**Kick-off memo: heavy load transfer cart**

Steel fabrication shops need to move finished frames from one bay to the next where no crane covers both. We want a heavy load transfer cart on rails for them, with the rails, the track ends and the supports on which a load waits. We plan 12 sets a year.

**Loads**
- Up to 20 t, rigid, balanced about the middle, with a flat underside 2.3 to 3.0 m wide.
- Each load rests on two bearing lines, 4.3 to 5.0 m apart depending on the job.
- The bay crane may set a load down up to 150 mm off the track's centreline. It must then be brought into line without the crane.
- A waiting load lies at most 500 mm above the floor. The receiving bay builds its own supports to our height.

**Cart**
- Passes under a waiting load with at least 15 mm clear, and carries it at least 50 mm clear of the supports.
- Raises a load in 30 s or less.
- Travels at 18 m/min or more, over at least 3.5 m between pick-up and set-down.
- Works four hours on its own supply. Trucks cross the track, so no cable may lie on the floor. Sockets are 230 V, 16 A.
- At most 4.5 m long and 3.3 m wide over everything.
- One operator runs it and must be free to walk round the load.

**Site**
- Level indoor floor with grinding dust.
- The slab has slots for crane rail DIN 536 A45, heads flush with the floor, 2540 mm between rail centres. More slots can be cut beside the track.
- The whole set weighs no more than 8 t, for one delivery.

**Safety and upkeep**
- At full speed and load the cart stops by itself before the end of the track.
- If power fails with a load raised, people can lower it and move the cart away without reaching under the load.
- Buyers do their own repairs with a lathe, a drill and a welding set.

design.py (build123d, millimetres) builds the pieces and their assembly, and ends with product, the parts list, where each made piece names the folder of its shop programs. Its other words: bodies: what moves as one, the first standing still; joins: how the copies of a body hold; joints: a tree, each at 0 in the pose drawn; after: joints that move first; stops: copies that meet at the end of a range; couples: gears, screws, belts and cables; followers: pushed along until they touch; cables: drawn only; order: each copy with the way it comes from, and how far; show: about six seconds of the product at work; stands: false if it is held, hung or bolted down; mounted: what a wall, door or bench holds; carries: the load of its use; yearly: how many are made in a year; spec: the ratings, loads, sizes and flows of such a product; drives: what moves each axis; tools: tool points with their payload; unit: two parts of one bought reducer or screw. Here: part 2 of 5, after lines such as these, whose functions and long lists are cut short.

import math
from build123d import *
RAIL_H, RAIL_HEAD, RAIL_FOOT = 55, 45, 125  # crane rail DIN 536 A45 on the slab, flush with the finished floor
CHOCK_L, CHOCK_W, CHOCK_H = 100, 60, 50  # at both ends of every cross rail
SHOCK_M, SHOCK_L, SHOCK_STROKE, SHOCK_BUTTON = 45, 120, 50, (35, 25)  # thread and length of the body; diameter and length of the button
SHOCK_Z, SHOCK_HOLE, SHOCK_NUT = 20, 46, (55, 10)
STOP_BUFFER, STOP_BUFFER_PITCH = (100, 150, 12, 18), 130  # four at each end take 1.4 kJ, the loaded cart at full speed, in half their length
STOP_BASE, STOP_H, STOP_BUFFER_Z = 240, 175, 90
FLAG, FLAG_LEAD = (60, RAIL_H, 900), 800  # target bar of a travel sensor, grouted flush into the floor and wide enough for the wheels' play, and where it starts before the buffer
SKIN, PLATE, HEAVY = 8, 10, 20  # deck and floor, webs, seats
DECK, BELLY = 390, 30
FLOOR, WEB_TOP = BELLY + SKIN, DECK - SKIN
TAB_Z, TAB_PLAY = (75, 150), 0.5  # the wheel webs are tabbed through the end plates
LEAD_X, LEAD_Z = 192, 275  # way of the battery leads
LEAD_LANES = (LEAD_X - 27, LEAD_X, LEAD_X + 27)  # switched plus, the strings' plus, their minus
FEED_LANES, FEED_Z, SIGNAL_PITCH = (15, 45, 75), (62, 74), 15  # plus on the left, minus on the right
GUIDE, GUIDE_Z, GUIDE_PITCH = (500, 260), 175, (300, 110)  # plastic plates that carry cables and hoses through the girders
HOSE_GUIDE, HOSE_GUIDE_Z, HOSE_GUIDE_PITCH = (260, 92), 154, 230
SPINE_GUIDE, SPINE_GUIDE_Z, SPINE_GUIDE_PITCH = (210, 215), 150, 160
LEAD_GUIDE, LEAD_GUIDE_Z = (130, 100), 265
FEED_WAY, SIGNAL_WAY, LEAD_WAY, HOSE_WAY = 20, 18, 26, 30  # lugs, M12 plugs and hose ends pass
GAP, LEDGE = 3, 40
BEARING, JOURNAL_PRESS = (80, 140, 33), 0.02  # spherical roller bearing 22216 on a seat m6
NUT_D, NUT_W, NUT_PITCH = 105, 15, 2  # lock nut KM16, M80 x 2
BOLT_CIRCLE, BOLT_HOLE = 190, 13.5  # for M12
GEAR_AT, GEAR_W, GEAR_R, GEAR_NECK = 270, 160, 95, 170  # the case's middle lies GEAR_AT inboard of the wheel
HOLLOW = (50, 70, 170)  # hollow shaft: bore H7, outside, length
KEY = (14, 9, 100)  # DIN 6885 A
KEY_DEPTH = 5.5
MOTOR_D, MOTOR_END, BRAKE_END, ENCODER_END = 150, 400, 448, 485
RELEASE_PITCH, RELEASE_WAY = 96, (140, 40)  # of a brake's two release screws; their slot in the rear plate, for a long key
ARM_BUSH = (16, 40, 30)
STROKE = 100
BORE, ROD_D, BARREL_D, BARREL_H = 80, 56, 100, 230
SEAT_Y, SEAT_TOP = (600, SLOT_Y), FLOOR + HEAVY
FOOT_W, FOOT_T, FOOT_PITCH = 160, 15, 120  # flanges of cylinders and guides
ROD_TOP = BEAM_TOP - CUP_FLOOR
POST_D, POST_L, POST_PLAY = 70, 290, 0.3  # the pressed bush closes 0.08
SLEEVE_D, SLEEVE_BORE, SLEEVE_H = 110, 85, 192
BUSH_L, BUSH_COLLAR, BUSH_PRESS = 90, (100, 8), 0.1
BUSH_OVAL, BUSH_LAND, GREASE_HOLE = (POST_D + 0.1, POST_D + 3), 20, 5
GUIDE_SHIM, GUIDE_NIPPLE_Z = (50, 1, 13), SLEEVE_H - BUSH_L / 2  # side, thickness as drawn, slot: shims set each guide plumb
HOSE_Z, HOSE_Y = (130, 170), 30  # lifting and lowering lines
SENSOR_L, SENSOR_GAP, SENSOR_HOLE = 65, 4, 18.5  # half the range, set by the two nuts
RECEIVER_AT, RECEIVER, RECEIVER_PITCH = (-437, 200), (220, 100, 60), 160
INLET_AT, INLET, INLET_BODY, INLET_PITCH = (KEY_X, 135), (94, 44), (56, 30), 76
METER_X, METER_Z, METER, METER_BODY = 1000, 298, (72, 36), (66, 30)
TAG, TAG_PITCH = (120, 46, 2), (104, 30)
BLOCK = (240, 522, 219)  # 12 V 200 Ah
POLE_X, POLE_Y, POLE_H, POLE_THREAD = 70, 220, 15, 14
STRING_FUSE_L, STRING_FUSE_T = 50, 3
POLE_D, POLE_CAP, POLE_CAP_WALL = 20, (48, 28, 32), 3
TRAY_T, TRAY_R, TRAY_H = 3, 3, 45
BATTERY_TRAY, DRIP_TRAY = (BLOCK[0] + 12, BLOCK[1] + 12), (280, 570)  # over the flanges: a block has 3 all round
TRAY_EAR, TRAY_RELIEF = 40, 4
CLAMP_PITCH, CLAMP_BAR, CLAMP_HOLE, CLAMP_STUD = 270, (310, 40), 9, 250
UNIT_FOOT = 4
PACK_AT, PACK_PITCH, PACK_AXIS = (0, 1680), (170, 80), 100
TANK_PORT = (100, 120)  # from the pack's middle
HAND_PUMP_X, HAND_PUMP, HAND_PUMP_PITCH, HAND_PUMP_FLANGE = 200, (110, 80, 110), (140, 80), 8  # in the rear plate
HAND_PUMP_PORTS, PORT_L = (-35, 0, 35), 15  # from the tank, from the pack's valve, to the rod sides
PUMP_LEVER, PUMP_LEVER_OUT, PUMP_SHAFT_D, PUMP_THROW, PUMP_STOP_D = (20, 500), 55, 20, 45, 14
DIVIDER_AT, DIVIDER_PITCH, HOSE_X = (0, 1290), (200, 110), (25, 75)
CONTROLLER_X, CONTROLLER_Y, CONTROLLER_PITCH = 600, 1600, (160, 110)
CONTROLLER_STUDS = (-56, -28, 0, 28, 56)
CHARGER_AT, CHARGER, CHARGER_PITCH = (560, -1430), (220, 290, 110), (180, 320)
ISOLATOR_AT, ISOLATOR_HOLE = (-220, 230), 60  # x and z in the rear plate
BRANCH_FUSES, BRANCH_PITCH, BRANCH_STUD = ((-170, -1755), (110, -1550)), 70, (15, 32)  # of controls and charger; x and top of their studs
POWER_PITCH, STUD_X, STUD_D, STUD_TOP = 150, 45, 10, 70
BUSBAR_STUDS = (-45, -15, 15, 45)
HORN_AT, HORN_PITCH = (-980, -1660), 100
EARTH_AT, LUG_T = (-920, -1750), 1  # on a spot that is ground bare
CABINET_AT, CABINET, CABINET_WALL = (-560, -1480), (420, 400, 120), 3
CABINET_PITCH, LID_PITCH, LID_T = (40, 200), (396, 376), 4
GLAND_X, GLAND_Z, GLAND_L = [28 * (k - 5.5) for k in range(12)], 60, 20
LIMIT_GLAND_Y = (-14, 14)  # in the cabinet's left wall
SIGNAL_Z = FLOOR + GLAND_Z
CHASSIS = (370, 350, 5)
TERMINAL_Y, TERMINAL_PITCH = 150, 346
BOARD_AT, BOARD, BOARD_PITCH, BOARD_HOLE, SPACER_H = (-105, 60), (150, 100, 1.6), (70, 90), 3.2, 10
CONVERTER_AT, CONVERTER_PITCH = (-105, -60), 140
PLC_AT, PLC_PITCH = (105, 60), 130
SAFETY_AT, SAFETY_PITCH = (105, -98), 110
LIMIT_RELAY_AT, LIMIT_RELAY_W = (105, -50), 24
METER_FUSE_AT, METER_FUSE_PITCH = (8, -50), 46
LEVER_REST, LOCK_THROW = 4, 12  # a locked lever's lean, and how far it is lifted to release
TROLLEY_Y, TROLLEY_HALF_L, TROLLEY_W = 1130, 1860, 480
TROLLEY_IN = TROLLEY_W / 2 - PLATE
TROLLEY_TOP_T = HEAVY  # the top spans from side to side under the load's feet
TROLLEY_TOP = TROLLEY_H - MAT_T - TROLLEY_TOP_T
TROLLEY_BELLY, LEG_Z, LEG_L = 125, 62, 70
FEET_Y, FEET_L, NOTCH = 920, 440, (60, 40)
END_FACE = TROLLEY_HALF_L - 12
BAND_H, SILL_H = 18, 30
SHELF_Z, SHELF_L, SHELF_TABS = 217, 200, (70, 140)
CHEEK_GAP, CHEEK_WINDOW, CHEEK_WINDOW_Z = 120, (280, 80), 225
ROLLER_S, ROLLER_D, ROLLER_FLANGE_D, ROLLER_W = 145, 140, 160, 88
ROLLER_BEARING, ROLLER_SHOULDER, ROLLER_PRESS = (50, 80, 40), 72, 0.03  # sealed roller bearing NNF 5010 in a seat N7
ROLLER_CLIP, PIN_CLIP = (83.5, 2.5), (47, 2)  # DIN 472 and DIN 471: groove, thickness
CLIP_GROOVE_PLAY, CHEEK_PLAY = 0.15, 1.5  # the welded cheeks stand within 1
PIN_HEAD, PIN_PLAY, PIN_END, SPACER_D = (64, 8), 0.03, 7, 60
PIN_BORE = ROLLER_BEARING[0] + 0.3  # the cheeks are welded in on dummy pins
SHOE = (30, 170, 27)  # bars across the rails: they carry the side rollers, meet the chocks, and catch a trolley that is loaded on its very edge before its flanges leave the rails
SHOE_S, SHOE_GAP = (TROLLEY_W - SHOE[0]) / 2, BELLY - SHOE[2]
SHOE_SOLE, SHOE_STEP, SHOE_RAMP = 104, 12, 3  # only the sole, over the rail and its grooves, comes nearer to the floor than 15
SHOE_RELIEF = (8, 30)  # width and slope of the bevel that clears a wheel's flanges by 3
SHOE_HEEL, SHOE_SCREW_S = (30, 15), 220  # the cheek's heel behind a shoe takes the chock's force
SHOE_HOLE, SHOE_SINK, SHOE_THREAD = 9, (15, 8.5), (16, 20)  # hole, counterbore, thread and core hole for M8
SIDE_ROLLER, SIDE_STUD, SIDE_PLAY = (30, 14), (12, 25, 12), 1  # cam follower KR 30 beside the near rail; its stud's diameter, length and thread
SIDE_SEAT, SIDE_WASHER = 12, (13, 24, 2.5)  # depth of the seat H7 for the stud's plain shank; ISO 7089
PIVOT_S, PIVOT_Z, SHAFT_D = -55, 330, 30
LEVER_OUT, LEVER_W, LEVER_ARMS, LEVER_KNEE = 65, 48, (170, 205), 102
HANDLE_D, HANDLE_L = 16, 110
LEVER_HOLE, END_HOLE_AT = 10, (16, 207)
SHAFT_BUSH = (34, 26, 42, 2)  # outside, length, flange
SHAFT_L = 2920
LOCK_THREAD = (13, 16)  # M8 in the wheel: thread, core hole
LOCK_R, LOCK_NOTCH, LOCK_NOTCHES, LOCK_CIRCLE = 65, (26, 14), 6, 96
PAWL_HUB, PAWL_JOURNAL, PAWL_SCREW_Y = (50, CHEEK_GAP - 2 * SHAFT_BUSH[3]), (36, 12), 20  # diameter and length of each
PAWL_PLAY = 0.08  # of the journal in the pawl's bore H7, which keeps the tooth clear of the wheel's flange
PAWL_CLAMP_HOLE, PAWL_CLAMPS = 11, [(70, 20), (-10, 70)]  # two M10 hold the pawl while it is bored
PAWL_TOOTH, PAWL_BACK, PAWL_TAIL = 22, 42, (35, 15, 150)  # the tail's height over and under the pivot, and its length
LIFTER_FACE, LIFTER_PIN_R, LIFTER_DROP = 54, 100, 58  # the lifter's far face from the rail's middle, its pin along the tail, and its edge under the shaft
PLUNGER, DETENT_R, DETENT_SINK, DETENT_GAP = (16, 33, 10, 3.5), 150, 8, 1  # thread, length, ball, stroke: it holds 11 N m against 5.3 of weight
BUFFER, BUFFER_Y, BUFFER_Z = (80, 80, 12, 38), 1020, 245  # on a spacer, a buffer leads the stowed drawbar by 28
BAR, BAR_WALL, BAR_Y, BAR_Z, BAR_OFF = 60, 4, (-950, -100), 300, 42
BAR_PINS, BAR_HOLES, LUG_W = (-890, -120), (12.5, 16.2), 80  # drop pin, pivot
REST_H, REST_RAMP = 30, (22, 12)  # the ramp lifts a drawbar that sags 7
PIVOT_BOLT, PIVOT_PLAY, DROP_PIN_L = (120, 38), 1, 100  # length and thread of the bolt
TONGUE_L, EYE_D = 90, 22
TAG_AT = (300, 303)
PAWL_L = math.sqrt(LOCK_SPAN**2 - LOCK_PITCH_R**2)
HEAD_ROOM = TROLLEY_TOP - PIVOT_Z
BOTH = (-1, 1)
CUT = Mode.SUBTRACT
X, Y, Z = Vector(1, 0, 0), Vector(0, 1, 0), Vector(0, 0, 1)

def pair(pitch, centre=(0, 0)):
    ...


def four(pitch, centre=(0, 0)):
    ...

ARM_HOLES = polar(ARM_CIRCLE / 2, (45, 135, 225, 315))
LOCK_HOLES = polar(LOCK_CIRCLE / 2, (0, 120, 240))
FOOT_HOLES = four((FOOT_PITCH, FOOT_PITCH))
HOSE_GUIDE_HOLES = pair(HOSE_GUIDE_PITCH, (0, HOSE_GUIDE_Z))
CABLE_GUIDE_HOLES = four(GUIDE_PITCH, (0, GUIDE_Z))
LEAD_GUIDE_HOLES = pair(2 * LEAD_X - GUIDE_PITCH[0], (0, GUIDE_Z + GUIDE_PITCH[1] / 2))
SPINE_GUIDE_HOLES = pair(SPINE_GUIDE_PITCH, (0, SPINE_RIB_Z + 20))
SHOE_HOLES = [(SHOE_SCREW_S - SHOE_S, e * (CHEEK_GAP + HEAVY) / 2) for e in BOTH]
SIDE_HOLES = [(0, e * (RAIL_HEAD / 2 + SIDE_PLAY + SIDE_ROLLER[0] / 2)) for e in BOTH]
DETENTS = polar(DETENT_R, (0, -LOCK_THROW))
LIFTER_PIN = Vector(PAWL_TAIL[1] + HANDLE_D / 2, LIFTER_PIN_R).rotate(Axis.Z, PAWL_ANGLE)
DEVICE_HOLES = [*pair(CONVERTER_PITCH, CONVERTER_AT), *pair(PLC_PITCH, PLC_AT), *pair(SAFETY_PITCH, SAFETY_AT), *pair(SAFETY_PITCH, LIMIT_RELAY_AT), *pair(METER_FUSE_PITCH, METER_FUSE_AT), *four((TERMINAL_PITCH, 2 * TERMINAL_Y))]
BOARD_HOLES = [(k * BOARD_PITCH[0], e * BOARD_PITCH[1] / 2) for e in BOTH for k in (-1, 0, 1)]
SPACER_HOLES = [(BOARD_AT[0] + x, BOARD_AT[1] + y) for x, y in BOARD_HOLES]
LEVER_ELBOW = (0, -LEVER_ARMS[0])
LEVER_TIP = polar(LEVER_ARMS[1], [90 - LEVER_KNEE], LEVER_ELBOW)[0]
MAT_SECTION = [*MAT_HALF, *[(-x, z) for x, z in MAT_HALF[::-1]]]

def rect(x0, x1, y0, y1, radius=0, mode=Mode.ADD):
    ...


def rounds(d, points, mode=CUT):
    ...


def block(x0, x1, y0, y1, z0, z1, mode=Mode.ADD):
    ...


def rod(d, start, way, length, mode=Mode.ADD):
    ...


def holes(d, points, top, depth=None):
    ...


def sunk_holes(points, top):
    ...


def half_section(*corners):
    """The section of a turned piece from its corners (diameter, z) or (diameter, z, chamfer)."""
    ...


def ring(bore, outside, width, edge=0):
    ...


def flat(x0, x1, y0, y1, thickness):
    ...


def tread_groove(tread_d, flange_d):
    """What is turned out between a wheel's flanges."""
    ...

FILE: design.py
def make_guide_sleeve():
    with BuildPart() as piece:
        revolve(half_section((SLEEVE_BORE - 5, 0), (SLEEVE_D, 0), (SLEEVE_D, SLEEVE_H, 1), (SLEEVE_BORE, SLEEVE_H, 1), (SLEEVE_BORE, SLEEVE_H - BUSH_L - 2), (SLEEVE_BORE - 5, SLEEVE_H - BUSH_L - 2)))
        rod(6, (0, 0, GUIDE_NIPPLE_Z), X, SLEEVE_D, CUT)
    return piece.part


def make_guide_foot():
    with BuildPart() as piece:
        with BuildSketch():
            RectangleRounded(FOOT_W, FOOT_W, 15)
            Circle(SLEEVE_BORE / 2 - 2.5, mode=CUT)
            rect(0, FOOT_W, -8, 8, mode=CUT)  # lets the air out under the post
        extrude(amount=FOOT_T)
        holes(BOLT_HOLE, FOOT_HOLES, FOOT_T)
    return piece.part


def round_bush():
    outside = SLEEVE_BORE + BUSH_PRESS
    with BuildPart() as piece:
        revolve(half_section((POST_D, -BUSH_L, 1), (outside, -BUSH_L, 1), (outside, 0), (BUSH_COLLAR[0], 0), (BUSH_COLLAR[0], BUSH_COLLAR[1], 1), (POST_D, BUSH_COLLAR[1], 1)))
    return piece.part


def oval_bush(land):
    with BuildPart() as piece:
        add(round_bush())
        with BuildSketch(Plane.XY.offset(-BUSH_L)):
            SlotOverall(*BUSH_OVAL[::-1], rotation=90)
        extrude(amount=BUSH_L + BUSH_COLLAR[1] - land, mode=CUT)
        rod(GREASE_HOLE, (0, 0, GUIDE_NIPPLE_Z - SLEEVE_H), X, SLEEVE_D, CUT)  # it is pressed in facing the nipple
    return piece.part


def make_guide_bush():
    return oval_bush(BUSH_LAND)


def make_floating_bush():
    return oval_bush(0)


# ================================================================ trays and mountings
def tray(size, screw_d, screws, ears=False):
    """A pan with four folded sides and open corners; ears stay flat in the middle of its long sides."""
    bend = TRAY_R + TRAY_T
    with BuildPart() as piece:
        for plane, across_it, along_it in ((Plane.XZ, *size), (Plane.YZ, *size[::-1])):
            with BuildSketch(plane) as section:
                rect(-across_it / 2, across_it / 2, 0, 2 * TRAY_H, bend)
                rect(-across_it / 2 + TRAY_T, across_it / 2 - TRAY_T, TRAY_T, 2 * TRAY_H - TRAY_T, TRAY_R, CUT)
                rect(-across_it, across_it, TRAY_H, 3 * TRAY_H, mode=CUT)
            extrude(amount=along_it / 2 - bend - TRAY_T, both=True)
        if ears:
            root = size[0] / 2 - bend - TRAY_T
            for s in BOTH:
                block(s * root, s * size[0], -TRAY_EAR / 2 - TRAY_RELIEF, TRAY_EAR / 2 + TRAY_RELIEF, 0, TRAY_H, CUT)
            block(-CLAMP_BAR[0] / 2, CLAMP_BAR[0] / 2, -TRAY_EAR / 2, TRAY_EAR / 2, 0, TRAY_T)
        holes(screw_d, screws, TRAY_T)
    return piece.part


def make_battery_tray():
    return tray(BATTERY_TRAY, CLAMP_HOLE, pair(CLAMP_PITCH), ears=True)


def make_drip_tray():  # the sealant in its corners and under the screws is not drawn
    return tray(DRIP_TRAY, 9, four(PACK_PITCH))


def make_battery_clamp():
    with BuildPart() as piece:
        with BuildSketch():
            RectangleRounded(*CLAMP_BAR, 5)
        extrude(amount=PLATE)
        holes(CLAMP_HOLE, pair(CLAMP_PITCH), PLATE)
    return piece.part


def girder_ways():
    for s, z in zip(BOTH, FEED_Z):
        SlotCenterPoint((s * FEED_LANES[1], z), (s * FEED_LANES[2], z), FEED_WAY, mode=CUT)
    SlotCenterPoint((0, SIGNAL_Z), (5.5 * SIGNAL_PITCH, SIGNAL_Z), SIGNAL_WAY, mode=CUT)
    rounds(HOSE_WAY, [(s * x, z) for s in BOTH for x in HOSE_X for z in HOSE_Z])


def lead_way(x):
    SlotCenterPoint((x, LEAD_Z), (x + LEAD_LANES[2] - LEAD_X, LEAD_Z), LEAD_WAY, mode=CUT)


def guide_outline(size, z, screws):
    with Locations((0, z)):
        RectangleRounded(*size, 10)
    rounds(7, screws)


def make_cable_guide():
    with BuildPart() as piece:
        with BuildSketch():
            guide_outline(GUIDE, GUIDE_Z, CABLE_GUIDE_HOLES)
            girder_ways()
            for s in BOTH:
                lead_way(s * LEAD_X)
        extrude(amount=SKIN)
    return piece.part


def make_spine_guide():
    with BuildPart() as piece:
        with BuildSketch():
            guide_outline(SPINE_GUIDE, SPINE_GUIDE_Z, SPINE_GUIDE_HOLES)
            girder_ways()
        extrude(amount=SKIN)
    return piece.part


def make_lead_guide():
    with BuildPart() as piece:
        with BuildSketch():
            guide_outline(LEAD_GUIDE, LEAD_GUIDE_Z, LEAD_GUIDE_HOLES)
            lead_way(0)
        extrude(amount=SKIN)
    return piece.part


def make_hose_guide():
    with BuildPart() as piece:
        with BuildSketch():
            guide_outline(HOSE_GUIDE, HOSE_GUIDE_Z, HOSE_GUIDE_HOLES)
            rounds(HOSE_WAY, [(e * HOSE_Y, z) for e in BOTH for z in HOSE_Z])
        extrude(amount=SKIN)
    return piece.part


def make_mounting_plate():
    with BuildPart() as piece:
        with BuildSketch():
            RectangleRounded(*CHASSIS[:2], 5)
            rounds(6.6, four(CABINET_PITCH))
        extrude(amount=CHASSIS[2])
        holes(4, DEVICE_HOLES, CHASSIS[2])
        holes(3, SPACER_HOLES, CHASSIS[2])
    return piece.part


def make_relay_board():
    with BuildPart() as piece:
        with BuildSketch():
            Rectangle(*BOARD[:2])
            rounds(BOARD_HOLE, BOARD_HOLES)
        extrude(amount=BOARD[2])
    return piece.part


# ================================================================ ends of the tracks
def make_stop_base():
    with BuildPart() as piece:
        with BuildSketch():
            rect(-STOP_BASE / 2, STOP_BASE / 2, 0, STOP_BASE, 10)
            rounds(22, four((STOP_BASE - 70, STOP_BASE / 2), (0, STOP_BASE * 0.6)))  # for the site's anchors M20
        extrude(amount=HEAVY)
    return piece.part


def make_stop_post():
    with BuildPart() as piece:
        with BuildSketch():
            rect(-STOP_BASE / 2, STOP_BASE / 2, HEAVY - RAIL_H, HEAVY - RAIL_H + STOP_H)
        extrude(amount=HEAVY)
        holes(STOP_BUFFER[2], pair(STOP_BUFFER_PITCH, (0, STOP_BUFFER_Z)), HEAVY)
    return piece.part


def make_stop_gusset():
    foot, high = STOP_BASE - 2 * HEAVY - 10, STOP_H - 70
    with BuildPart() as piece:
        with BuildSketch():
            Polygon((0, 0), (foot, 0), (foot, 20), (20, high), (0, high), align=None)
        extrude(amount=HEAVY)
    return piece.part


def make_rail_chock():  # holds and guards a shock absorber, which lies along z
    with BuildPart() as piece:
        with BuildSketch():
            rect(-CHOCK_W / 2, CHOCK_W / 2, HEAVY - RAIL_H - SHOCK_Z, CHOCK_H - SHOCK_Z)
        extrude(amount=-CHOCK_L)
        holes(SHOCK_HOLE, [(0, 0)], 0)
    return piece.part


def make_sensor_flag():
    with BuildPart() as piece:
        block(-FLAG[0] / 2, FLAG[0] / 2, -FLAG[2] / 2, FLAG[2] / 2, 0, FLAG[1])
    return piece.part


# ================================================================ trolleys
def make_trolley_top():
    return flat(-TROLLEY_W / 2, TROLLEY_W / 2, -TROLLEY_HALF_L, TROLLEY_HALF_L, TROLLEY_TOP_T)


def make_trolley_mat():
    with BuildPart() as piece:
        with BuildSketch(Plane.XZ.offset(-TROLLEY_HALF_L)):
            Polygon(*MAT_SECTION, align=None)
        extrude(amount=TROLLEY_HALF_L - GAP)
    return piece.part


def trolley_side(tapped):
    with BuildPart() as piece:
        with BuildSketch():
            rect(-TROLLEY_HALF_L, TROLLEY_HALF_L, TROLLEY_BELLY, TROLLEY_TOP)
            for e in BOTH:
                rect(e * (TROLLEY_HALF_L - LEG_L), e * TROLLEY_HALF_L, LEG_Z, TROLLEY_BELLY)
                rect(e * FEET_Y - FEET_L / 2, e * FEET_Y + FEET_L / 2, BELLY, TROLLEY_BELLY)
                rect(e * FEET_Y - NOTCH[0] / 2, e * FEET_Y + NOTCH[0] / 2, 0, BELLY + NOTCH[1], 10, CUT)
        extrude(amount=PLATE)
        for d, points in tapped.items():
            holes(d, points, PLATE)
    return piece.part


def make_outer_side():
    return trolley_side({})


def make_inner_side():
    return trolley_side({12: pair(2 * BUFFER_Y, (0, BUFFER_Z)), 4: four(TAG_PITCH, TAG_AT)})


def trolley_end(bushed):
    with BuildPart() as piece:
        with BuildSketch():
            rect(-TROLLEY_IN, TROLLEY_IN, LEG_Z, TROLLEY_TOP)
            for s in BOTH:
                rect(s * (SHELF_TABS[0] - TAB_PLAY), s * (SHELF_TABS[1] + TAB_PLAY), SHELF_Z - TAB_PLAY, SHELF_Z + PLATE + TAB_PLAY, mode=CUT)
        extrude(amount=PLATE)
        if bushed:
            holes(SHAFT_BUSH[0], [(PIVOT_S, PIVOT_Z)], PLATE)
            holes(LEVER_HOLE, [END_HOLE_AT], PLATE)
    return piece.part


def make_lever_end():
    return trolley_end(True)


def make_far_end():
    return trolley_end(False)


def make_end_band():
    return flat(-TROLLEY_IN, TROLLEY_IN, TROLLEY_TOP - BAND_H, TROLLEY_TOP, PLATE)


def make_end_sill():
    return flat(-TROLLEY_IN, TROLLEY_IN, LEG_Z, LEG_Z + SILL_H, HEAVY)


def make_end_shelf():
    with BuildPart() as piece:
        with BuildSketch():
            rect(-TROLLEY_IN, TROLLEY_IN, -SHELF_L, 0)
            for s in BOTH:
                rect(s * SHELF_TABS[0], s * SHELF_TABS[1], 0, PLATE - 4)
        extrude(amount=PLATE)
    return piece.part


def belly(y0, y1):
    with BuildPart() as piece:
        with BuildSketch():
            rect(-TROLLEY_IN, TROLLEY_IN, y0, y1)
            rect(-110, 110, y0 + 200, y1 - 200, 60, CUT)
        extrude(amount=SKIN)
    return piece.part


def make_end_belly():
    return belly(FEET_Y + CHEEK_GAP / 2 + HEAVY, END_FACE - PLATE)


def make_middle_belly():
    return belly(-FEET_Y + CHEEK_GAP / 2 + HEAVY, FEET_Y - CHEEK_GAP / 2 - HEAVY)


def make_trolley_cheek():
    heel = SHOE_S - SHOE[0] / 2
    with BuildPart() as piece:
        with BuildSketch():
            rect(-TROLLEY_IN, TROLLEY_IN, BELLY, TROLLEY_TOP)
            with Locations((0, CHEEK_WINDOW_Z)):
                RectangleRounded(*CHEEK_WINDOW, 30, mode=CUT)
            for s in BOTH:
                rect(s * (heel - SHOE_HEEL[0]), s * heel, BELLY - SHOE_HEEL[1], BELLY)
        extrude(amount=HEAVY)
        holes(PIN_BORE, pair(2 * ROLLER_S, (0, ROLLER_D / 2)), HEAVY)
        holes(SHAFT_BUSH[0], [(PIVOT_S, PIVOT_Z)], HEAVY)
        holes(PLUNGER[0], [(PIVOT_S + DETENT_R, PIVOT_Z)], HEAVY)
        for s in BOTH:
            rod(8, (s * SHOE_SCREW_S, BELLY, HEAVY / 2), Y, SHOE_THREAD[0], CUT)
            rod(6.8, (s * SHOE_SCREW_S, BELLY, HEAVY / 2), Y, SHOE_THREAD[1], CUT)
    return piece.part


def make_rail_shoe():  # its sole lies on z = 0, and x points away from the wheel
    (side, length, high), (relief, slope) = SHOE, SHOE_RELIEF
    with BuildPart() as piece:
        block(-side / 2, side / 2, -length / 2, length / 2, -high, 0)
        chamfer(piece.edges().filter_by(Axis.Y).group_by(Axis.Z)[-1], SHOE_RAMP)
        for e in BOTH:
            block(-side / 2, side / 2, e * SHOE_SOLE / 2, e * length / 2, -SHOE_STEP, 0, CUT)
        with BuildSketch(Plane((-side / 2 - 1, 0, -high))):
            SlotCenterToCenter(ROLLER_W, 2 * (relief + 1), rotation=90)
        extrude(amount=(relief + 0.5) / math.tan(math.radians(slope)), taper=slope, mode=CUT)
        with Locations(*[(x, y, -SHOE_STEP) for x, y in SHOE_HOLES]):
            CounterBoreHole(SHOE_HOLE / 2, SHOE_SINK[0] / 2, SHOE_SINK[1])
        holes(SIDE_STUD[0], SIDE_HOLES, 0, SIDE_SEAT)  # reamed seats
        holes(SIDE_STUD[0], SIDE_HOLES, -high, high - SIDE_SEAT)  # threads behind them
    return piece.part


def make_trolley_wheel():
    rim, seat, bore = ROLLER_W / 2, ROLLER_BEARING[2] / 2, ROLLER_BEARING[1] - ROLLER_PRESS
    groove = seat + ROLLER_CLIP[1] + CLIP_GROOVE_PLAY
    with BuildPart() as piece:
        revolve(half_section((ROLLER_SHOULDER, -rim, 1), (ROLLER_FLANGE_D, -rim, 2), (ROLLER_FLANGE_D, rim, 2), (bore, rim, 1),
                             (bore, groove), (ROLLER_CLIP[0], groove), (ROLLER_CLIP[0], seat), (bore, seat), (bore, -seat), (ROLLER_SHOULDER, -seat)))
        revolve(tread_groove(ROLLER_D, ROLLER_FLANGE_D), mode=CUT)
        for x, y in LOCK_HOLES:
            rod(8, (x, y, -rim), Z, LOCK_THREAD[0], CUT)
            rod(6.8, (x, y, -rim), Z, LOCK_THREAD[1], CUT)
    return piece.part


def make_wheel_pin():
    d, grip = ROLLER_BEARING[0] - PIN_PLAY, CHEEK_GAP / 2 + HEAVY
    near, far = grip + CHEEK_PLAY, grip + CHEEK_PLAY + PIN_CLIP[1] + CLIP_GROOVE_PLAY
    with BuildPart() as piece:
        revolve(half_section((0, -grip - PIN_HEAD[1]), (PIN_HEAD[0], -grip - PIN_HEAD[1], 1), (PIN_HEAD[0], -grip), (d, -grip), (d, near, 0.5), (PIN_CLIP[0], near), (PIN_CLIP[0], far), (d, far), (d, far + PIN_END, 1.5), (0, far + PIN_END)))
    return piece.part


def make_wheel_spacer():
    return ring(ROLLER_BEARING[0] + 0.3, SPACER_D, (CHEEK_GAP - ROLLER_BEARING[2] - CHEEK_PLAY) / 2, 0.5)


def make_lock_disc():
    with BuildPart() as piece:
        with BuildSketch():
            Circle(LOCK_R)
            Circle(SPACER_D / 2 + 3, mode=CUT)
            with PolarLocations(LOCK_R, LOCK_NOTCHES, 180 / LOCK_NOTCHES):
                Rectangle(2 * LOCK_NOTCH[1], LOCK_NOTCH[0], mode=CUT)
        extrude(amount=PLATE)
        sunk_holes(LOCK_HOLES, PLATE)
    return piece.part


def make_pawl():  # hangs loose on its hub; the tail's weight presses the tooth toward the disc
    tip, clear = 1 - LOCK_NOTCH[1] / 2, LOCK_NOTCH[1] / 2 + 5
    near, far = PAWL_L - PAWL_TOOTH / 2, PAWL_L + PAWL_TOOTH / 2
    over, under, tail = PAWL_TAIL
    with BuildPart() as piece:
        with BuildSketch():
            Circle(over)
            Polygon((0, -30), (near - 50, clear), (near, clear), (near, tip), (far, tip), (far, PAWL_BACK), (under, PAWL_BACK), (under, tail), (-over, tail), (-over, 0), align=None)
            rounds(PAWL_CLAMP_HOLE, PAWL_CLAMPS)
        extrude(amount=PLATE)
        holes(PAWL_JOURNAL[0], [(0, 0)], PLATE)
    return piece.part


def make_pawl_lifter():  # as it stands when locked; a flat meets the trolley's top at each end of the throw
    released = [Vector(DETENT_R - back, HEAD_ROOM).rotate(Axis.Z, -LOCK_THROW) for back in (-10, 5)]
    with BuildPart() as piece:
        with BuildSketch():
            Polygon((-55, HEAD_ROOM), (-70, HEAD_ROOM), (-70, 30), (-30, -LIFTER_DROP), (released[0].X, -LIFTER_DROP), *released, align=None)
            Circle(PAWL_HUB[0] / 2 + 0.15, mode=CUT)
            rounds(HANDLE_D + 0.3, [LIFTER_PIN])
        extrude(amount=PLATE)
        for face in (Plane.XY.offset(PLATE), Plane(z_dir=-Z, origin=(0, 0, 0))):  # left and right trolley use opposite faces
            with Locations(*[face.shift_origin((x, y, face.origin.Z)) for x, y in DETENTS]):
                CounterSinkHole(DETENT_SINK / 4, DETENT_SINK / 2, counter_sink_angle=90)
    return piece.part


def make_pawl_hub():
    half, journal_d, journal_l = PAWL_HUB[1] / 2, PAWL_JOURNAL[0] - PAWL_PLAY, PAWL_JOURNAL[1]
    with BuildPart() as piece:
        revolve(half_section((SHAFT_D + 0.1, -half, 1), (PAWL_HUB[0], -half, 1), (PAWL_HUB[0], half - journal_l, 0.5), (journal_d, half - journal_l), (journal_d, half, 0.5), (SHAFT_D + 0.1, half, 0.5)))
        for e in BOTH:
            rod(10, (0, 0, e * PAWL_SCREW_Y), -Y, PAWL_HUB[0], CUT)
    return piece.part


def make_lock_shaft():
    with BuildPart() as piece:
        rod(SHAFT_D, (0, 0, 0), Z, SHAFT_L)
    return piece.part


def make_lock_lever():
    with BuildPart() as piece:
        with BuildSketch():
            for a, b in (((0, 0), LEVER_ELBOW), (LEVER_ELBOW, LEVER_TIP)):
                SlotCenterPoint(((a[0] + b[0]) / 2, (a[1] + b[1]) / 2), b, LEVER_W)
            Circle(SHAFT_D / 2 + 0.15, mode=CUT)
            rounds(HANDLE_D + 0.3, [LEVER_TIP])
            rounds(LEVER_HOLE, [LEVER_ELBOW])
        extrude(amount=PLATE)
    return piece.part


def make_lever_handle():
    with BuildPart() as piece:
        revolve(half_section((0, 0), (HANDLE_D, 0, 1), (HANDLE_D, HANDLE_L, 2), (0, HANDLE_L)))
    return piece.part


def make_drawbar():
    with BuildPart() as piece:
        with BuildSketch(Plane.XZ.offset(-BAR_Y[1])):
            RectangleRounded(BAR, BAR, 2 * BAR_WALL)
            RectangleRounded(BAR - 2 * BAR_WALL, BAR - 2 * BAR_WALL, BAR_WALL, mode=CUT)
        extrude(amount=BAR_Y[1] - BAR_Y[0])
        for d, y in zip(BAR_HOLES, BAR_PINS):
            holes(d, [(0, y)], BAR / 2)
    return piece.part


def make_drawbar_end():
    with BuildPart() as piece:
        with BuildSketch():
            RectangleRounded(BAR - BAR_WALL, BAR - BAR_WALL, 1.5 * BAR_WALL)
        extrude(amount=SKIN)
    return piece.part


def make_drawbar_eye():
    w = BAR - 2 * BAR_WALL
    with BuildPart() as piece:
        with BuildSketch():
            rect(-w / 2, w / 2, -TONGUE_L, 0)
            rounds(w, [(0, -TONGUE_L)], Mode.ADD)
            rounds(EYE_D, [(0, -TONGUE_L)])
        extrude(amount=HEAVY)
    return piece.part


def make_drawbar_lug():  # one under the drawbar and one over it
    with BuildPart() as piece:
        with BuildSketch():
            Circle(BAR / 2)
            Polygon((0, -BAR / 2), (BAR_OFF, -LUG_W / 2), (BAR_OFF, LUG_W / 2), (0, BAR / 2), align=None)
        extrude(amount=PLATE)
        holes(BAR_HOLES[1], [(0, 0)], PLATE)
    return piece.part


def make_drawbar_rest():
    reach, (run, rise) = BAR_OFF + BAR / 2, REST_RAMP
    with BuildPart() as piece:
        with BuildSketch():
            Polygon((0, 0), (0, -REST_H), (reach, -REST_H), (reach, -rise), (reach - run, 0), align=None)
        extrude(amount=HEAVY)
        rod(BAR_HOLES[0], (BAR_OFF, 0, HEAVY / 2), -Y, REST_H, CUT)
    return piece.part


def make_buffer_spacer():
    return ring(BOLT_HOLE, BUFFER[0], HEAVY)


# ================================================================ bought: fasteners, bearings and seals
def hexagon(across_flats, z0, z1, mode=Mode.ADD):
    with BuildSketch(Plane.XY.offset(z0)) as outline:
        RegularPolygon(across_flats / 2, 6, major_radius=False)
    extrude(outline.sketch, amount=z1 - z0, mode=mode)


def make_cap_screw(d, length):  # ISO 4762
    head, key = {4: (7, 3), 6: (10, 5), 8: (13, 6), 10: (16, 8), 12: (18, 10), 16: (24, 14), 20: (30, 17)}[d]
    with BuildPart() as piece:
        revolve(half_section((0, -length), (d, -length, 0.5), (d, 0), (head, 0), (head, d, d / 10), (0, d)))
        hexagon(key, 0.45 * d, d, CUT)
    return piece.part


def make_sunk_screw(length):  # ISO 10642 M8
    with BuildPart() as piece:
        revolve(half_section((0, -length), (8, -length, 0.8), (8, -4.96), (17.92, 0), (0, 0)))
        hexagon(5, -3.5, 0, CUT)
    return piece.part


def make_button_screw(d, length):  # ISO 7380
    head, high, key = {3: (5.7, 1.65, 2), 4: (7.6, 2.2, 2.5), 6: (10.5, 3.3, 4)}[d]
    with BuildPart() as piece:
        revolve(half_section((0, -length), (d, -length, 0.4), (d, 0), (head, 0), (head, 0.2 * high), (0.8 * head, 0.7 * high), (0.5 * head, high), (0, high)))
        hexagon(key, 0.4 * high, high, CUT)
    return piece.part


def make_set_screw():  # ISO 4026 M10 x 12
    with BuildPart() as piece:
        revolve(half_section((0, -12), (10, -12, 0.6), (10, 0), (0, 0)))
        hexagon(5, -4.7, 0, CUT)
    return piece.part


def make_pivot_bolt():  # ISO 4014 M16; the drawbar turns on its plain shank
    with BuildPart() as piece:
        rod(16, (0, 0, 0), -Z, PIVOT_BOLT[0])
        hexagon(24, 0, 10)
    return piece.part


def make_nut(d, across_flats, high):
    with BuildPart() as piece:
        hexagon(across_flats, 0, high)
        holes(d, [(0, 0)], high)
    return piece.part


def make_clamp_stud():  # DIN 976 M8
    with BuildPart() as piece:
        revolve(half_section((0, 0), (8, 0, 0.5), (8, CLAMP_STUD, 0.5), (0, CLAMP_STUD)))
    return piece.part


def make_drop_pin():
    with BuildPart() as piece:
        revolve(half_section((0, -DROP_PIN_L), (12, -DROP_PIN_L, 2), (12, 0), (20, 0), (20, 4, 1), (0, 4)))
    return piece.part


def make_washer(bore, d, thick):
    with BuildPart() as piece:
        with BuildSketch():
            Circle(d / 2)
            Circle(bore / 2, mode=CUT)
        extrude(amount=thick)
    return piece.part


def make_earth_lug():
    with BuildPart() as piece:
        with BuildSketch():
            Circle(6)
            rect(0, 18, -3, 3)
            Circle(3.2, mode=CUT)
        extrude(amount=LUG_T)
        rod(6, (9, 0, 3), X, 9)
    return piece.part


def make_board_spacer():
    with BuildPart() as piece:
        hexagon(5.5, 0, SPACER_H)
        rod(3, (0, 0, 0), -Z, 4)
        holes(3, [(0, 0)], SPACER_H, 7)
    return piece.part


def make_axle_key():
    with BuildPart() as piece:
        with BuildSketch():
            SlotOverall(KEY[2], KEY[0])
        extrude(amount=KEY[1])
    return piece.part


def make_lock_nut():
    with BuildPart() as piece:
        revolve(half_section((BEARING[0], 0), (NUT_D - 10, 0), (NUT_D, 3), (NUT_D, NUT_W), (BEARING[0], NUT_W)))
        with PolarLocations(NUT_D / 2, 4):
            Box(7, 8, 2 * NUT_W, mode=CUT)
    return piece.part


def make_circlip(bore, outside, thickness):
    with BuildPart() as piece:
        with BuildSketch():
            Circle(outside / 2)
            Circle(bore / 2, mode=CUT)
            rect(-4, 4, -outside, 0, mode=CUT)
        extrude(amount=thickness)
    return piece.part


def make_inner_ring(bore, outside, width, edge):  # with its rollers
    rim, rollers = bore + 0.4 * (outside - bore), bore + 0.72 * (outside - bore)
    with BuildPart() as piece:
        revolve(half_section((bore, 0, edge), (rim, 0), (rim, 3), (rollers, 3), (rollers, width - 3), (rim, width - 3), (rim, width), (bore, width, edge)))
    return piece.part

def make_outer_ring(bore, outside, width):
    lip, race = bore + 0.55 * (outside - bore), bore + 0.72 * (outside - bore) + 0.06
    with BuildPart() as piece:
        revolve(half_section((lip, 0), (outside, 0, 1), (outside, width, 1), (lip, width), (lip, width - 2.95), (race, width - 2.95), (race, 2.95), (lip, 2.95)))
    return piece.part


def make_lip_seal(shaft, outside, width):
    with BuildPart() as piece:
        revolve(half_section((shaft + 2, 0), (outside, 0), (outside, width), (outside - 4, width), (outside - 4, 2), (shaft + 5, 2), (shaft + 5, width - 2), (shaft, width - 3), (shaft, width - 4)))
    return piece.part


def make_grease_nipple():  # DIN 71412 A
    with BuildPart() as piece:
        revolve(half_section((0, -5.5), (6, -5.5), (6, 3), (4.5, 5), (6.5, 8), (4, 10.5), (0, 10.5)))
        hexagon(7, 0, 3)
    return piece.part


def make_angled_nipple():  # DIN 71412 C; its head points along x
    with BuildPart() as piece:
        revolve(half_section((0, -5.5), (6, -5.5, 0.6), (6, 0), (0, 0)))
        with BuildSketch():
            RegularPolygon(9 / 2, 6, major_radius=False, rotation=30)
        extrude(amount=12.5)
        head = half_section((0, 0), (6, 0), (6, 4.5), (4.9, 5.9), (4.9, 7.3), (6.5, 8.3), (6.5, 9.4), (3.2, 12), (0, 12))
        revolve(Pos(0, 0, 8) * head.rotate(Axis.Y, 90), Axis((0, 0, 8), X))
        rod(2.5, (0, 0, -5.5), Z, 13.5, CUT)
    return piece.part


def make_guide_shim():
    side, thick, slot = GUIDE_SHIM
    with BuildPart() as piece:
        with BuildSketch():
            RectangleRounded(side, side, 3)
            SlotCenterPoint((0, -side / 2), (0, 0), slot, mode=CUT)
        extrude(amount=thick)
    return piece.part


def make_roller_stud():  # with the needles
    d, length, _ = SIDE_STUD
    with BuildPart() as piece:
        revolve(half_section((0, -length), (d, -length, 0.8), (d, 0), (23, 0), (23, SIDE_ROLLER[1] + 1.2), (0, SIDE_ROLLER[1] + 1.2)))
        hexagon(6, SIDE_ROLLER[1] - 5, SIDE_ROLLER[1] + 1.2, CUT)
    return piece.part


def make_side_roller():
    return ring(23.1, *SIDE_ROLLER, 0.6)


def make_plunger_body():
    d, length, ball, _ = PLUNGER
    with BuildPart() as piece:
        revolve(half_section((0, -length), (d, -length, 1.3), (d, 0, 1.3), (ball - 0.1, 0), (ball - 0.1, -0.6), (ball + 0.1, -0.6), (ball + 0.1, -20), (0, -20)))
        hexagon(8, -length, 6.4 - length, CUT)
    return piece.part


def make_plunger_ball():  # as it stands out of its body when free
    with BuildPart() as piece:
        with Locations((0, 0, PLUNGER[3] - PLUNGER[2] / 2)):
            Sphere(PLUNGER[2] / 2)
    return piece.part


def make_shaft_bush():
    outside, length, flange, thick = SHAFT_BUSH
    with BuildPart() as piece:
        revolve(half_section((SHAFT_D + 0.1, thick - length), (outside, thick - length, 0.5), (outside, 0), (flange, 0), (flange, thick), (SHAFT_D + 0.1, thick)))
    return piece.part


def make_buffer(d, length, m, stud):
    with BuildPart() as piece:
        revolve(half_section((0, -stud), (m, -stud), (m, 0), (d, 0), (d, length, d / 20), (0, length)))
    return piece.part


def make_shock_body():  # its front lies on z = 0
    with BuildPart() as piece:
        revolve(half_section((0, -SHOCK_L), (SHOCK_M, -SHOCK_L, 1), (SHOCK_M, 0, 1), (14.1, 0), (14.1, -20), (25.1, -20), (25.1, -40 - SHOCK_STROKE), (0, -40 - SHOCK_STROKE)))
    return piece.part


def make_shock_rod():  # as its spring holds it out
    d, length = SHOCK_BUTTON
    with BuildPart() as piece:
        revolve(half_section((0, -35), (25, -35), (25, -20), (14, -20), (14, SHOCK_STROKE), (d, SHOCK_STROKE), (d, SHOCK_STROKE + length, 2), (0, SHOCK_STROKE + length)))
    return piece.part


def make_rail(length):
    half = [(RAIL_FOOT / 2, -RAIL_H), (RAIL_FOOT / 2, 8 - RAIL_H), (27, 11 - RAIL_H), (12, 14.5 - RAIL_H), (12, -24), (RAIL_HEAD / 2, -20), (RAIL_HEAD / 2, 0)]
    with BuildPart() as piece:
        with BuildSketch(Plane.XZ) as section:
            Polygon(*half, *[(-x, z) for x, z in half[::-1]], align=None)
            fillet(section.vertices().group_by(Axis.Y)[-1], 4)
        extrude(amount=-length)
    return piece.part


# ================================================================ bought: brake gearmotor; x along the axle, y toward the motor
def make_gear_case():
    half, wall = GEAR_W / 2, 14
    with BuildPart() as piece:
        with BuildSketch(Plane.YZ):
            Circle(GEAR_R)
            rect(0, GEAR_NECK, -GEAR_R, GEAR_R, 15)
            rect(0, 20, -GEAR_R, GEAR_R)
        extrude(amount=half, both=True)
        fillet([e for f in piece.faces().filter_by(Axis.X) for e in f.edges()], 8)
        rod(2 * GEAR_R - wall, (-half + 25, 0, 0), X, GEAR_W - 50, CUT)
        block(-half + 25, half - 25, 0, GEAR_NECK - 25, -GEAR_R + wall, GEAR_R - wall, CUT)
        rod(HOLLOW[1] + 0.1, (-half, 0, 0), X, GEAR_W, CUT)
        rod(30.1, (0, 0, 0), Y, GEAR_NECK, CUT)
        for s in BOTH:
            for y, z in ARM_HOLES:
                rod(10, (s * half, y, z), -s * X, 20, CUT)
    return piece.part


def make_gear_output():  # hollow shaft with its bevel wheel
    bore, outside, length = HOLLOW
    collar = GEAR_W / 2 - 25.1
    section = half_section((bore, -length / 2), (outside, -length / 2), (outside, -collar), (84, -collar), (84, 14), (104, 14), (166, 22), (166, 38), (84, 44), (84, collar), (outside, collar), (outside, length / 2), (bore, length / 2))
    with BuildPart() as piece:
        revolve(section.rotate(Axis.Y, 90), Axis.X)
        block(-length / 2, length / 2, -KEY[0] / 2, KEY[0] / 2, 0, bore / 2 + KEY[1] - KEY_DEPTH + 0.3, CUT)
    return piece.part


def make_motor_rotor():  # with the bevel pinion
    pack = (GEAR_NECK + 45, MOTOR_END - 35)
    section = half_section((0, 52), (26.6, 52), (42, 82), (30, 82), (30, GEAR_NECK - 31), (40, GEAR_NECK - 31), (40, GEAR_NECK - 25.1), (30, GEAR_NECK - 25.1), (30, GEAR_NECK + 15.1), (40, GEAR_NECK + 15.1), (40, pack[0]),
                           (84, pack[0]), (84, pack[1]), (30, pack[1]), (30, MOTOR_END), (19, MOTOR_END), (19, ENCODER_END - 15), (0, ENCODER_END - 15))
    with BuildPart() as piece:
        revolve(section.rotate(Axis.X, -90), Axis.Y)
    return piece.part


def make_motor_stator():
    pack, core = (GEAR_NECK + 45, MOTOR_END - 35), MOTOR_D - 20
    section = half_section((30.1, GEAR_NECK), (160, GEAR_NECK), (160, GEAR_NECK + 12), (core, GEAR_NECK + 12), (core, MOTOR_END - 12), (MOTOR_D, MOTOR_END - 12), (MOTOR_D, MOTOR_END), (30.1, MOTOR_END),
                           (30.1, MOTOR_END - 15), (110, MOTOR_END - 15), (110, pack[1]), (85, pack[1]), (85, pack[0]), (110, pack[0]), (110, GEAR_NECK + 15), (30.1, GEAR_NECK + 15))
    with BuildPart() as piece:
        revolve(section.rotate(Axis.X, -90), Axis.Y)
        with Locations(Plane((0, (GEAR_NECK + MOTOR_END) / 2, 0), x_dir=X, z_dir=Y)):
            with PolarLocations(core / 2 + 3, 20):
                Box(14, 4, MOTOR_END - GEAR_NECK - 50)  # cooling fins
        block(-45, 45, 240, 330, core / 2 - 8, 120)  # terminal box
    return piece.part


def make_motor_brake():
    with BuildPart() as piece:
        rod(128, (0, MOTOR_END, 0), Y, BRAKE_END - MOTOR_END)
        rod(100, (0, MOTOR_END, 0), Y, 9.4, CUT)
        rod(38, (0, MOTOR_END, 0), Y, BRAKE_END - MOTOR_END, CUT)
        with BuildSketch(Plane((0, BRAKE_END, 0), x_dir=X, z_dir=Y)):  # heads of the release screws
            with Locations(*pair(RELEASE_PITCH)):
                Circle(6.5)
                RegularPolygon(3, 6, major_radius=False, mode=CUT)
        extrude(amount=8)
    return piece.part


def make_brake_disc():
    with BuildPart() as piece:
        rod(96, (0, MOTOR_END + 0.2, 0), Y, 9)
        rod(34, (0, MOTOR_END + 0.2, 0), Y, 20)
        rod(19, (0, MOTOR_END, 0), Y, 30, CUT)
    return piece.part


def make_motor_encoder():
    with BuildPart() as piece:
        rod(58, (0, BRAKE_END, 0), Y, ENCODER_END - BRAKE_END)
        rod(20, (0, BRAKE_END, 0), Y, ENCODER_END - BRAKE_END - 13, CUT)
    return piece.part


def make_arm_bush():
    bore, outside, length = ARM_BUSH
    with BuildPart() as piece:
        revolve(half_section((bore + 0.2, 0), (26, 0), (26, 4), (outside, 4, 0.5), (outside, length - 4, 0.5), (26, length - 4), (26, length), (bore + 0.2, length)))
    return piece.part


# ================================================================ bought: hydraulics
PISTON_Z, PISTON_H, VALVE_Y = 25, 35, -125


def make_cylinder_barrel():
    with BuildPart() as piece:
        with BuildSketch():
            RectangleRounded(FOOT_W, FOOT_W, 15)
            rounds(BOLT_HOLE, FOOT_HOLES)
        extrude(amount=FOOT_T)
        rod(BARREL_D, (0, 0, 0), Z, BARREL_H)
        block(-30, 30, VALVE_Y + 15, -35, HOSE_Z[0] - SEAT_TOP - 25, HOSE_Z[1] - SEAT_TOP + 45)  # holding valve
        for z in HOSE_Z:
            rod(24, (0, VALVE_Y, z - SEAT_TOP), Y, 15)  # G3/8
        rod(BORE, (0, 0, PISTON_Z - 1), Z, PISTON_H + STROKE + 1, CUT)
        rod(ROD_D + 0.1, (0, 0, PISTON_Z), Z, BARREL_H, CUT)
    return piece.part


def make_cylinder_rod():  # with piston and tilt saddle
    top = ROD_TOP - SEAT_TOP
    with BuildPart() as piece:
        revolve(half_section((0, PISTON_Z), (BORE - 0.1, PISTON_Z), (BORE - 0.1, PISTON_Z + PISTON_H), (ROD_D, PISTON_Z + PISTON_H), (ROD_D, top - 36), (POST_D - POST_PLAY, top - 30), (POST_D - POST_PLAY, top, 1.5), (0, top)))
        holes(16, [(0, 0)], top, 30)
    return piece.part


def make_power_pack():
    with BuildPart() as piece:
        with BuildSketch():
            RectangleRounded(PACK_PITCH[0] + 30, PACK_PITCH[1] + 30, 8)
            rounds(9, four(PACK_PITCH))
        extrude(amount=5)
        block(-65, 65, -55, 55, 5, PACK_AXIS + 65)  # pump and valve block
        rod(114, (0, -55, PACK_AXIS), -Y, 190)  # motor
        block(-25, 25, -190, -130, PACK_AXIS + 50, PACK_AXIS + 100)  # its contactor
        rod(170, (0, 55, PACK_AXIS), Y, 215)  # tank
        rod(45, (0, 200, PACK_AXIS), Z, 115)  # filler with breather
        for s in BOTH:
            rod(36, (s * 30, 0, PACK_AXIS), Z, 125)  # valve coils
            rod(24, (s * 65, 0, HOSE_Z[0] - FLOOR - TRAY_T), s * X, PORT_L)  # G3/8
        rod(24, (*TANK_PORT, HOSE_Z[0] - FLOOR - TRAY_T), -X, 2 * PORT_L)  # the hand pump's suction pipe
    return piece.part


def make_hand_pump():  # its flange lies on z = 0, outside the cart
    w, h, deep = HAND_PUMP
    with BuildPart() as piece:
        with BuildSketch():
            RectangleRounded(HAND_PUMP_PITCH[0] + 26, HAND_PUMP_PITCH[1] + 26, 8)
            rounds(9, four(HAND_PUMP_PITCH))
        extrude(amount=HAND_PUMP_FLANGE)
        block(-w / 2, w / 2, -h / 2, h / 2, -deep, 0)
        for x in HAND_PUMP_PORTS:
            rod(24, (x, 0, -deep), -Z, PORT_L)  # G3/8
        for side, turn in zip(BOTH, (0, -PUMP_THROW)):
            rod(PUMP_STOP_D, Vector(-40, side * (PUMP_LEVER[0] + PUMP_STOP_D) / 2).rotate(Axis.Z, turn), Z, PUMP_LEVER_OUT + 6)  # stops of the lever
        rod(24, (45, 0, 0), Z, 20)  # change-over valve
        block(41, 49, -20, 20, 20, 36)
        holes(PUMP_SHAFT_D + 0.1, [(0, 0)], HAND_PUMP_FLANGE, 70)
        rod(PUMP_SHAFT_D + 21, (0, 0, -19.9), -Z, 20.2, CUT)
    return piece.part


def make_pump_lever():  # with its shaft and rocker
    with BuildPart() as piece:
        rod(PUMP_SHAFT_D, (0, 0, PUMP_LEVER_OUT), -Z, PUMP_LEVER_OUT + 60)
        rod(PUMP_SHAFT_D + 20, (0, 0, -20), -Z, 20)
        rod(PUMP_SHAFT_D + 20, (0, 0, PUMP_LEVER_OUT - 15), Z, 30)
        rod(PUMP_LEVER[0], (0, 0, PUMP_LEVER_OUT), -X, PUMP_LEVER[1])
        rod(PUMP_LEVER[0] + 6, (-PUMP_LEVER[1], 0, PUMP_LEVER_OUT), X, HANDLE_L)  # grip
    return piece.part


def make_flow_divider():
    with BuildPart() as piece:
        with BuildSketch():
            RectangleRounded(DIVIDER_PITCH[0] + 24, DIVIDER_PITCH[1] + 24, 6)
            rounds(6.6, four(DIVIDER_PITCH))
        extrude(amount=UNIT_FOOT)
        block(-100, 100, -35, 35, UNIT_FOOT, HOSE_Z[1] - FLOOR + 20)
        for x in [s * x for s in BOTH for x in HOSE_X]:
            block(x - 23.5, x + 23.5, -42, 42, 25, HOSE_Z[0] - FLOOR + 20)  # gear section
            rod(22, (x, 0, HOSE_Z[1] - FLOOR), Z, 50)  # relief valve
            for z in HOSE_Z:
                rod(24, (x, -57, z - FLOOR), Y, 25)
        rod(24, (-115, 0, HOSE_Z[0] - FLOOR), X, 230)
    return piece.part


# ================================================================ bought: battery, power and controls
def foot(screws, d=6.6, rim=10):
    with BuildSketch() as outline:
        RectangleRounded(2 * max(x for x, _ in screws) + 2 * rim, 2 * max(y for _, y in screws) + 2 * rim, 4)
        rounds(d, screws)
    extrude(outline.sketch, amount=UNIT_FOOT)


def studs(xs):
    for x in xs:
        rod(STUD_D, (x, 0, 30), Z, STUD_TOP - 30)


def make_battery_block():
    w, l, h = BLOCK
    with BuildPart() as piece:
        with BuildSketch():
            RectangleRounded(w - 4, l - 4, 8)
        extrude(amount=h - 25)
        chamfer(piece.edges().group_by(Axis.Z)[0], 3)
        with BuildSketch(Plane.XY.offset(h - 25)):
            RectangleRounded(w, l, 10)
        extrude(amount=25)
        for x, y in pair(2 * POLE_X, (0, POLE_Y)):
            rod(POLE_D, (x, y, h), Z, POLE_H)
            rod(8, (x, y, h + POLE_H), -Z, POLE_THREAD, CUT)
        for e in BOTH:
            block(-40, 40, e * (l / 2 - 25), e * l / 2, h - 14, h, CUT)  # grips
    return piece.part


def make_string_fuse():  # bolts on a battery's post
    with BuildPart() as piece:
        block(-9, 14, -9, 9, 0, STRING_FUSE_T)
        block(14, STRING_FUSE_L, -11, 11, -10, 12)
        holes(8.5, [(0, 0)], STRING_FUSE_T)
    return piece.part


def make_pole_cap():  # grips the post, and covers its screw and the lug; the lead leaves along x
    (l, w, h), wall, grip = POLE_CAP, POLE_CAP_WALL, POLE_D / 2 - 0.2
    with BuildPart() as piece:
        block(-grip - wall, l - grip - wall, -w / 2, w / 2, 0, h)
        fillet(piece.edges().group_by(Axis.Z)[-1], 2)
        block(-grip, l, -grip, grip, 0, h - wall, CUT)
        block(grip + 2, l, -grip - 2, grip + 2, 0, h - wall, CUT)
    return piece.part


def make_branch_fuse():
    with BuildPart() as piece:
        foot(pair(BRANCH_PITCH))
        block(-25, 25, -12, 12, 0, 22)
        for s in BOTH:
            rod(5, (s * BRANCH_STUD[0], 0, 0), Z, BRANCH_STUD[1])
    return piece.part


def make_main_fuse():
    with BuildPart() as piece:
        foot(pair(POWER_PITCH))
        block(-60, 60, -22, 22, 0, 40)
        block(-22, 22, -14, 14, 40, 85)
        block(-62, 62, -24, 24, 85, 88)  # cover
        studs((-STUD_X, STUD_X))
    return piece.part


def make_isolator():  # its handle stands out through the plate
    with BuildPart() as piece:
        foot(pair(POWER_PITCH))
        block(-62, 62, -32, 32, 0, 85)
        block(-59, 59, -20, 20, 45, 85, CUT)  # shroud
        studs((-STUD_X, STUD_X))
        rod(ISOLATOR_HOLE - 2, (0, 0, 0), -Z, PLATE + 4)
        block(-7, 7, -26, 26, -PLATE - 32, 0)
        rod(8, (-7, 15, -PLATE - 18), X, 14, CUT)  # for a padlock
    return piece.part


def make_main_contactor():
    with BuildPart() as piece:
        foot(pair(POWER_PITCH))
        block(-60, 60, -30, 30, 0, 45)
        rod(56, (0, 0, 45), Z, 55)
        studs((-STUD_X, STUD_X))
    return piece.part


def make_busbar():
    with BuildPart() as piece:
        foot(pair(POWER_PITCH))
        block(-62, 62, -16, 16, 0, 42)
        studs(BUSBAR_STUDS)
    return piece.part


def make_motor_controller():
    with BuildPart() as piece:
        foot(four(CONTROLLER_PITCH))
        block(-70, 70, -62, 62, 0, 45)
        studs(CONTROLLER_STUDS)
        block(-25, 25, -58, -38, 45, 68)  # signal plug
        block(-12, 12, 38, 58, 45, 68)  # encoder plug
    return piece.part


def make_charger():
    w, l, h = CHARGER
    with BuildPart() as piece:
        foot(four(CHARGER_PITCH))
        block(-w / 2, w / 2, -l / 2, l / 2, 0, h - 20)
        with Locations((0, 0, h - 10)):
            with GridLocations(20, 0, 11, 1):
                Box(4, l, 20)
    return piece.part


def make_horn():
    with BuildPart() as piece:
        foot(pair(HORN_PITCH))
        revolve(half_section((0, 0), (76, 0), (76, 70, 5), (50, 70), (20, 50), (0, 50)))
    return piece.part


def make_sensor(d):  # its face at z = 0
    with BuildPart() as piece:
        rod(d, (0, 0, 0), Z, SENSOR_L - 10)
        rod(12, (0, 0, 0), Z, SENSOR_L)
    return piece.part


def make_cabinet():
    w, l, h = CABINET
    with BuildPart() as piece:
        with BuildSketch():
            RectangleRounded(w, l, 10)
        extrude(amount=h)
        with BuildSketch(Plane.XY.offset(CABINET_WALL)):
            RectangleRounded(w - 10, l - 10, 5)
            rounds(20, four(LID_PITCH))
        extrude(amount=h, mode=CUT)
        holes(6, four(LID_PITCH), h, 14)
        holes(6.6, four(CABINET_PITCH), CABINET_WALL)
        for x in GLAND_X:
            rod(16, (x, -l / 2, GLAND_Z), Y, l, CUT)
        for y in LIMIT_GLAND_Y:
            rod(16, (-w / 2, y, GLAND_Z), X, 10, CUT)
    return piece.part


def make_cabinet_lid():
    with BuildPart() as piece:
        with BuildSketch():
            RectangleRounded(*CABINET[:2], 10)
            rounds(6.6, four(LID_PITCH))
        extrude(amount=LID_T)
    return piece.part


def make_gland():  # M16 x 1.5
    with BuildPart() as piece:
        revolve(half_section((0, -8), (16, -8), (16, 0), (19, 0), (19, GLAND_L, 3), (0, GLAND_L)))
        hexagon(20, 0, 5)
        holes(8.5, [(0, 0)], GLAND_L)
    return piece.part


def make_terminal_rail():
    with BuildPart() as piece:
        foot(pair(TERMINAL_PITCH), 4.5, 7)
        block(GLAND_X[0] - 11, GLAND_X[-1] + 11, -18, 18, 0, 45)
        for x in GLAND_X:
            block(x - 11, x + 11, -18, 18, 45, 62)
    return piece.part


def device(pitch, depth, high):
    with BuildPart() as piece:
        foot(pair(pitch), 4.5, 7)
        block(-pitch / 2 + 8, pitch / 2 - 8, -depth / 2, depth / 2, 0, high - 18)
        block(-pitch / 2 + 8, pitch / 2 - 8, -depth / 4, depth / 4, 0, high)
    return piece.part


def make_converter():
    return device(CONVERTER_PITCH, 96, 56)


def make_plc():
    return device(PLC_PITCH, 90, 62)


def make_safety_relay():
    return device(SAFETY_PITCH, 46, 90)


def make_limit_relay():
    return device(SAFETY_PITCH, LIMIT_RELAY_W, 90)


def make_meter_fuse():
    return device(METER_FUSE_PITCH, 24, 50)


# ================================================================ bought: front fittings; z = 0 is the panel's face
STEM_L, CONTACTS_L = 18, 30


def make_stop_button():
    with BuildPart() as piece:
        revolve(half_section((0, -STEM_L), (22, -STEM_L), (22, 0), (29.5, 0), (29.5, 11), (20, 11), (20, 20), (40, 22), (40, 32), (32, 37), (18, 39), (0, 39)))
    return piece.part


def make_key_switch():
    with BuildPart() as piece:
        revolve(half_section((0, -STEM_L), (22, -STEM_L), (22, 0), (30, 0), (30, 9, 2), (19, 9), (19, 2), (0, 2)))
    return piece.part


def make_switch_key():  # with its ring and the spare key
    eye, loop = 35, 12
    spare = -2 * loop - 4
    with BuildPart() as piece:
        with BuildSketch(Plane.YZ):
            rect(-4, 4, 10, 20)
            rect(-11, 11, 18, 42, 6)
            rect(spare - 17, spare + 7, eye - 11, eye + 11, 6)
            rect(spare - 40, spare - 15, eye - 4, eye + 4)
            rounds(5, [(0, eye), (spare, eye)])
        extrude(amount=1.2, both=True)
        rod(19, (0, 0, 2), Z, 10)  # lock barrel
        with Locations((0, spare / 2, eye)):
            Torus(loop, 0.8)
    return piece.part


def make_contacts():
    with BuildPart() as piece:
        block(-15, 15, -19, 19, -STEM_L - CONTACTS_L, -STEM_L + 5)
        rod(22, (0, 0, -STEM_L), Z, 5, CUT)
    return piece.part


def make_signal_lamp():
    with BuildPart() as piece:
        revolve(half_section((0, -42), (20, -42), (20, -27), (22, -27), (22, 0), (29, 0), (29, 5), (26, 5), (25, 10), (18, 12), (0, 12)))
    return piece.part


def make_receiver_base():
    w, h, deep = RECEIVER
    with BuildPart() as piece:
        with BuildSketch():
            RectangleRounded(w, h, 14)
        extrude(amount=deep / 2)
        block(-w / 2 - 4, -w / 2 + 8, -16, 16, 4, deep - 6)
        rod(24, (-w / 2, 0, deep - 20), -X, 28)  # gland
        rod(16, (22, -h / 2 + 2, deep / 2 - 9), -Y, 12)  # aerial socket
        for x, y in pair(RECEIVER_PITCH):
            rod(4, (x, y, 0), Z, 12, CUT)
    return piece.part


def make_receiver_cover():
    w, h, deep = RECEIVER
    with BuildPart() as piece:
        with BuildSketch(Plane.XY.offset(deep / 2)):
            RectangleRounded(w, h, 14)
        extrude(amount=deep / 2)
        fillet(piece.edges().group_by(Axis.Z)[-1], 6)
        block(-w / 2 - 4, -w / 2 + 8, -16, 16, 0, deep - 6, CUT)
        with BuildSketch(Plane.XY.offset(deep)):
            rect(-55, 20, -38, 32, 4)  # sunk field for the type label
        extrude(amount=-2, mode=CUT)
        rod(14, (0, -22, deep - 2), Z, 6)  # breather
    return piece.part


def make_charging_inlet():
    with BuildPart() as piece:
        with BuildSketch():
            SlotOverall(*INLET)
            rounds(4.5, pair(INLET_PITCH))
        extrude(amount=4)
        with BuildSketch():
            SlotOverall(*INLET_BODY)
        extrude(amount=-40)
        with BuildSketch(Plane.XY.offset(4)):
            SlotOverall(INLET_BODY[0] - 6, INLET_BODY[1] - 6)
            rounds(5, [(-14, 0), (0, 0), (14, 0)])
        extrude(amount=-22, mode=CUT)
    return piece.part


def make_battery_meter():
    with BuildPart() as piece:
        with BuildSketch():
            RectangleRounded(*METER, 2)
        extrude(amount=4)
        block(-METER_BODY[0] / 2, METER_BODY[0] / 2, -METER_BODY[1] / 2, METER_BODY[1] / 2, -50, 0)
        block(-28, 28, -11, 11, 3, 4, CUT)
    return piece.part


def make_meter_clamp():
    with BuildPart() as piece:
        block(-METER[0] / 2 - 2, METER[0] / 2 + 2, -METER[1] / 2 - 2, METER[1] / 2 + 2, -PLATE - 12, -PLATE)
        block(-METER_BODY[0] / 2, METER_BODY[0] / 2, -METER_BODY[1] / 2, METER_BODY[1] / 2, -50, 0, CUT)
    return piece.part
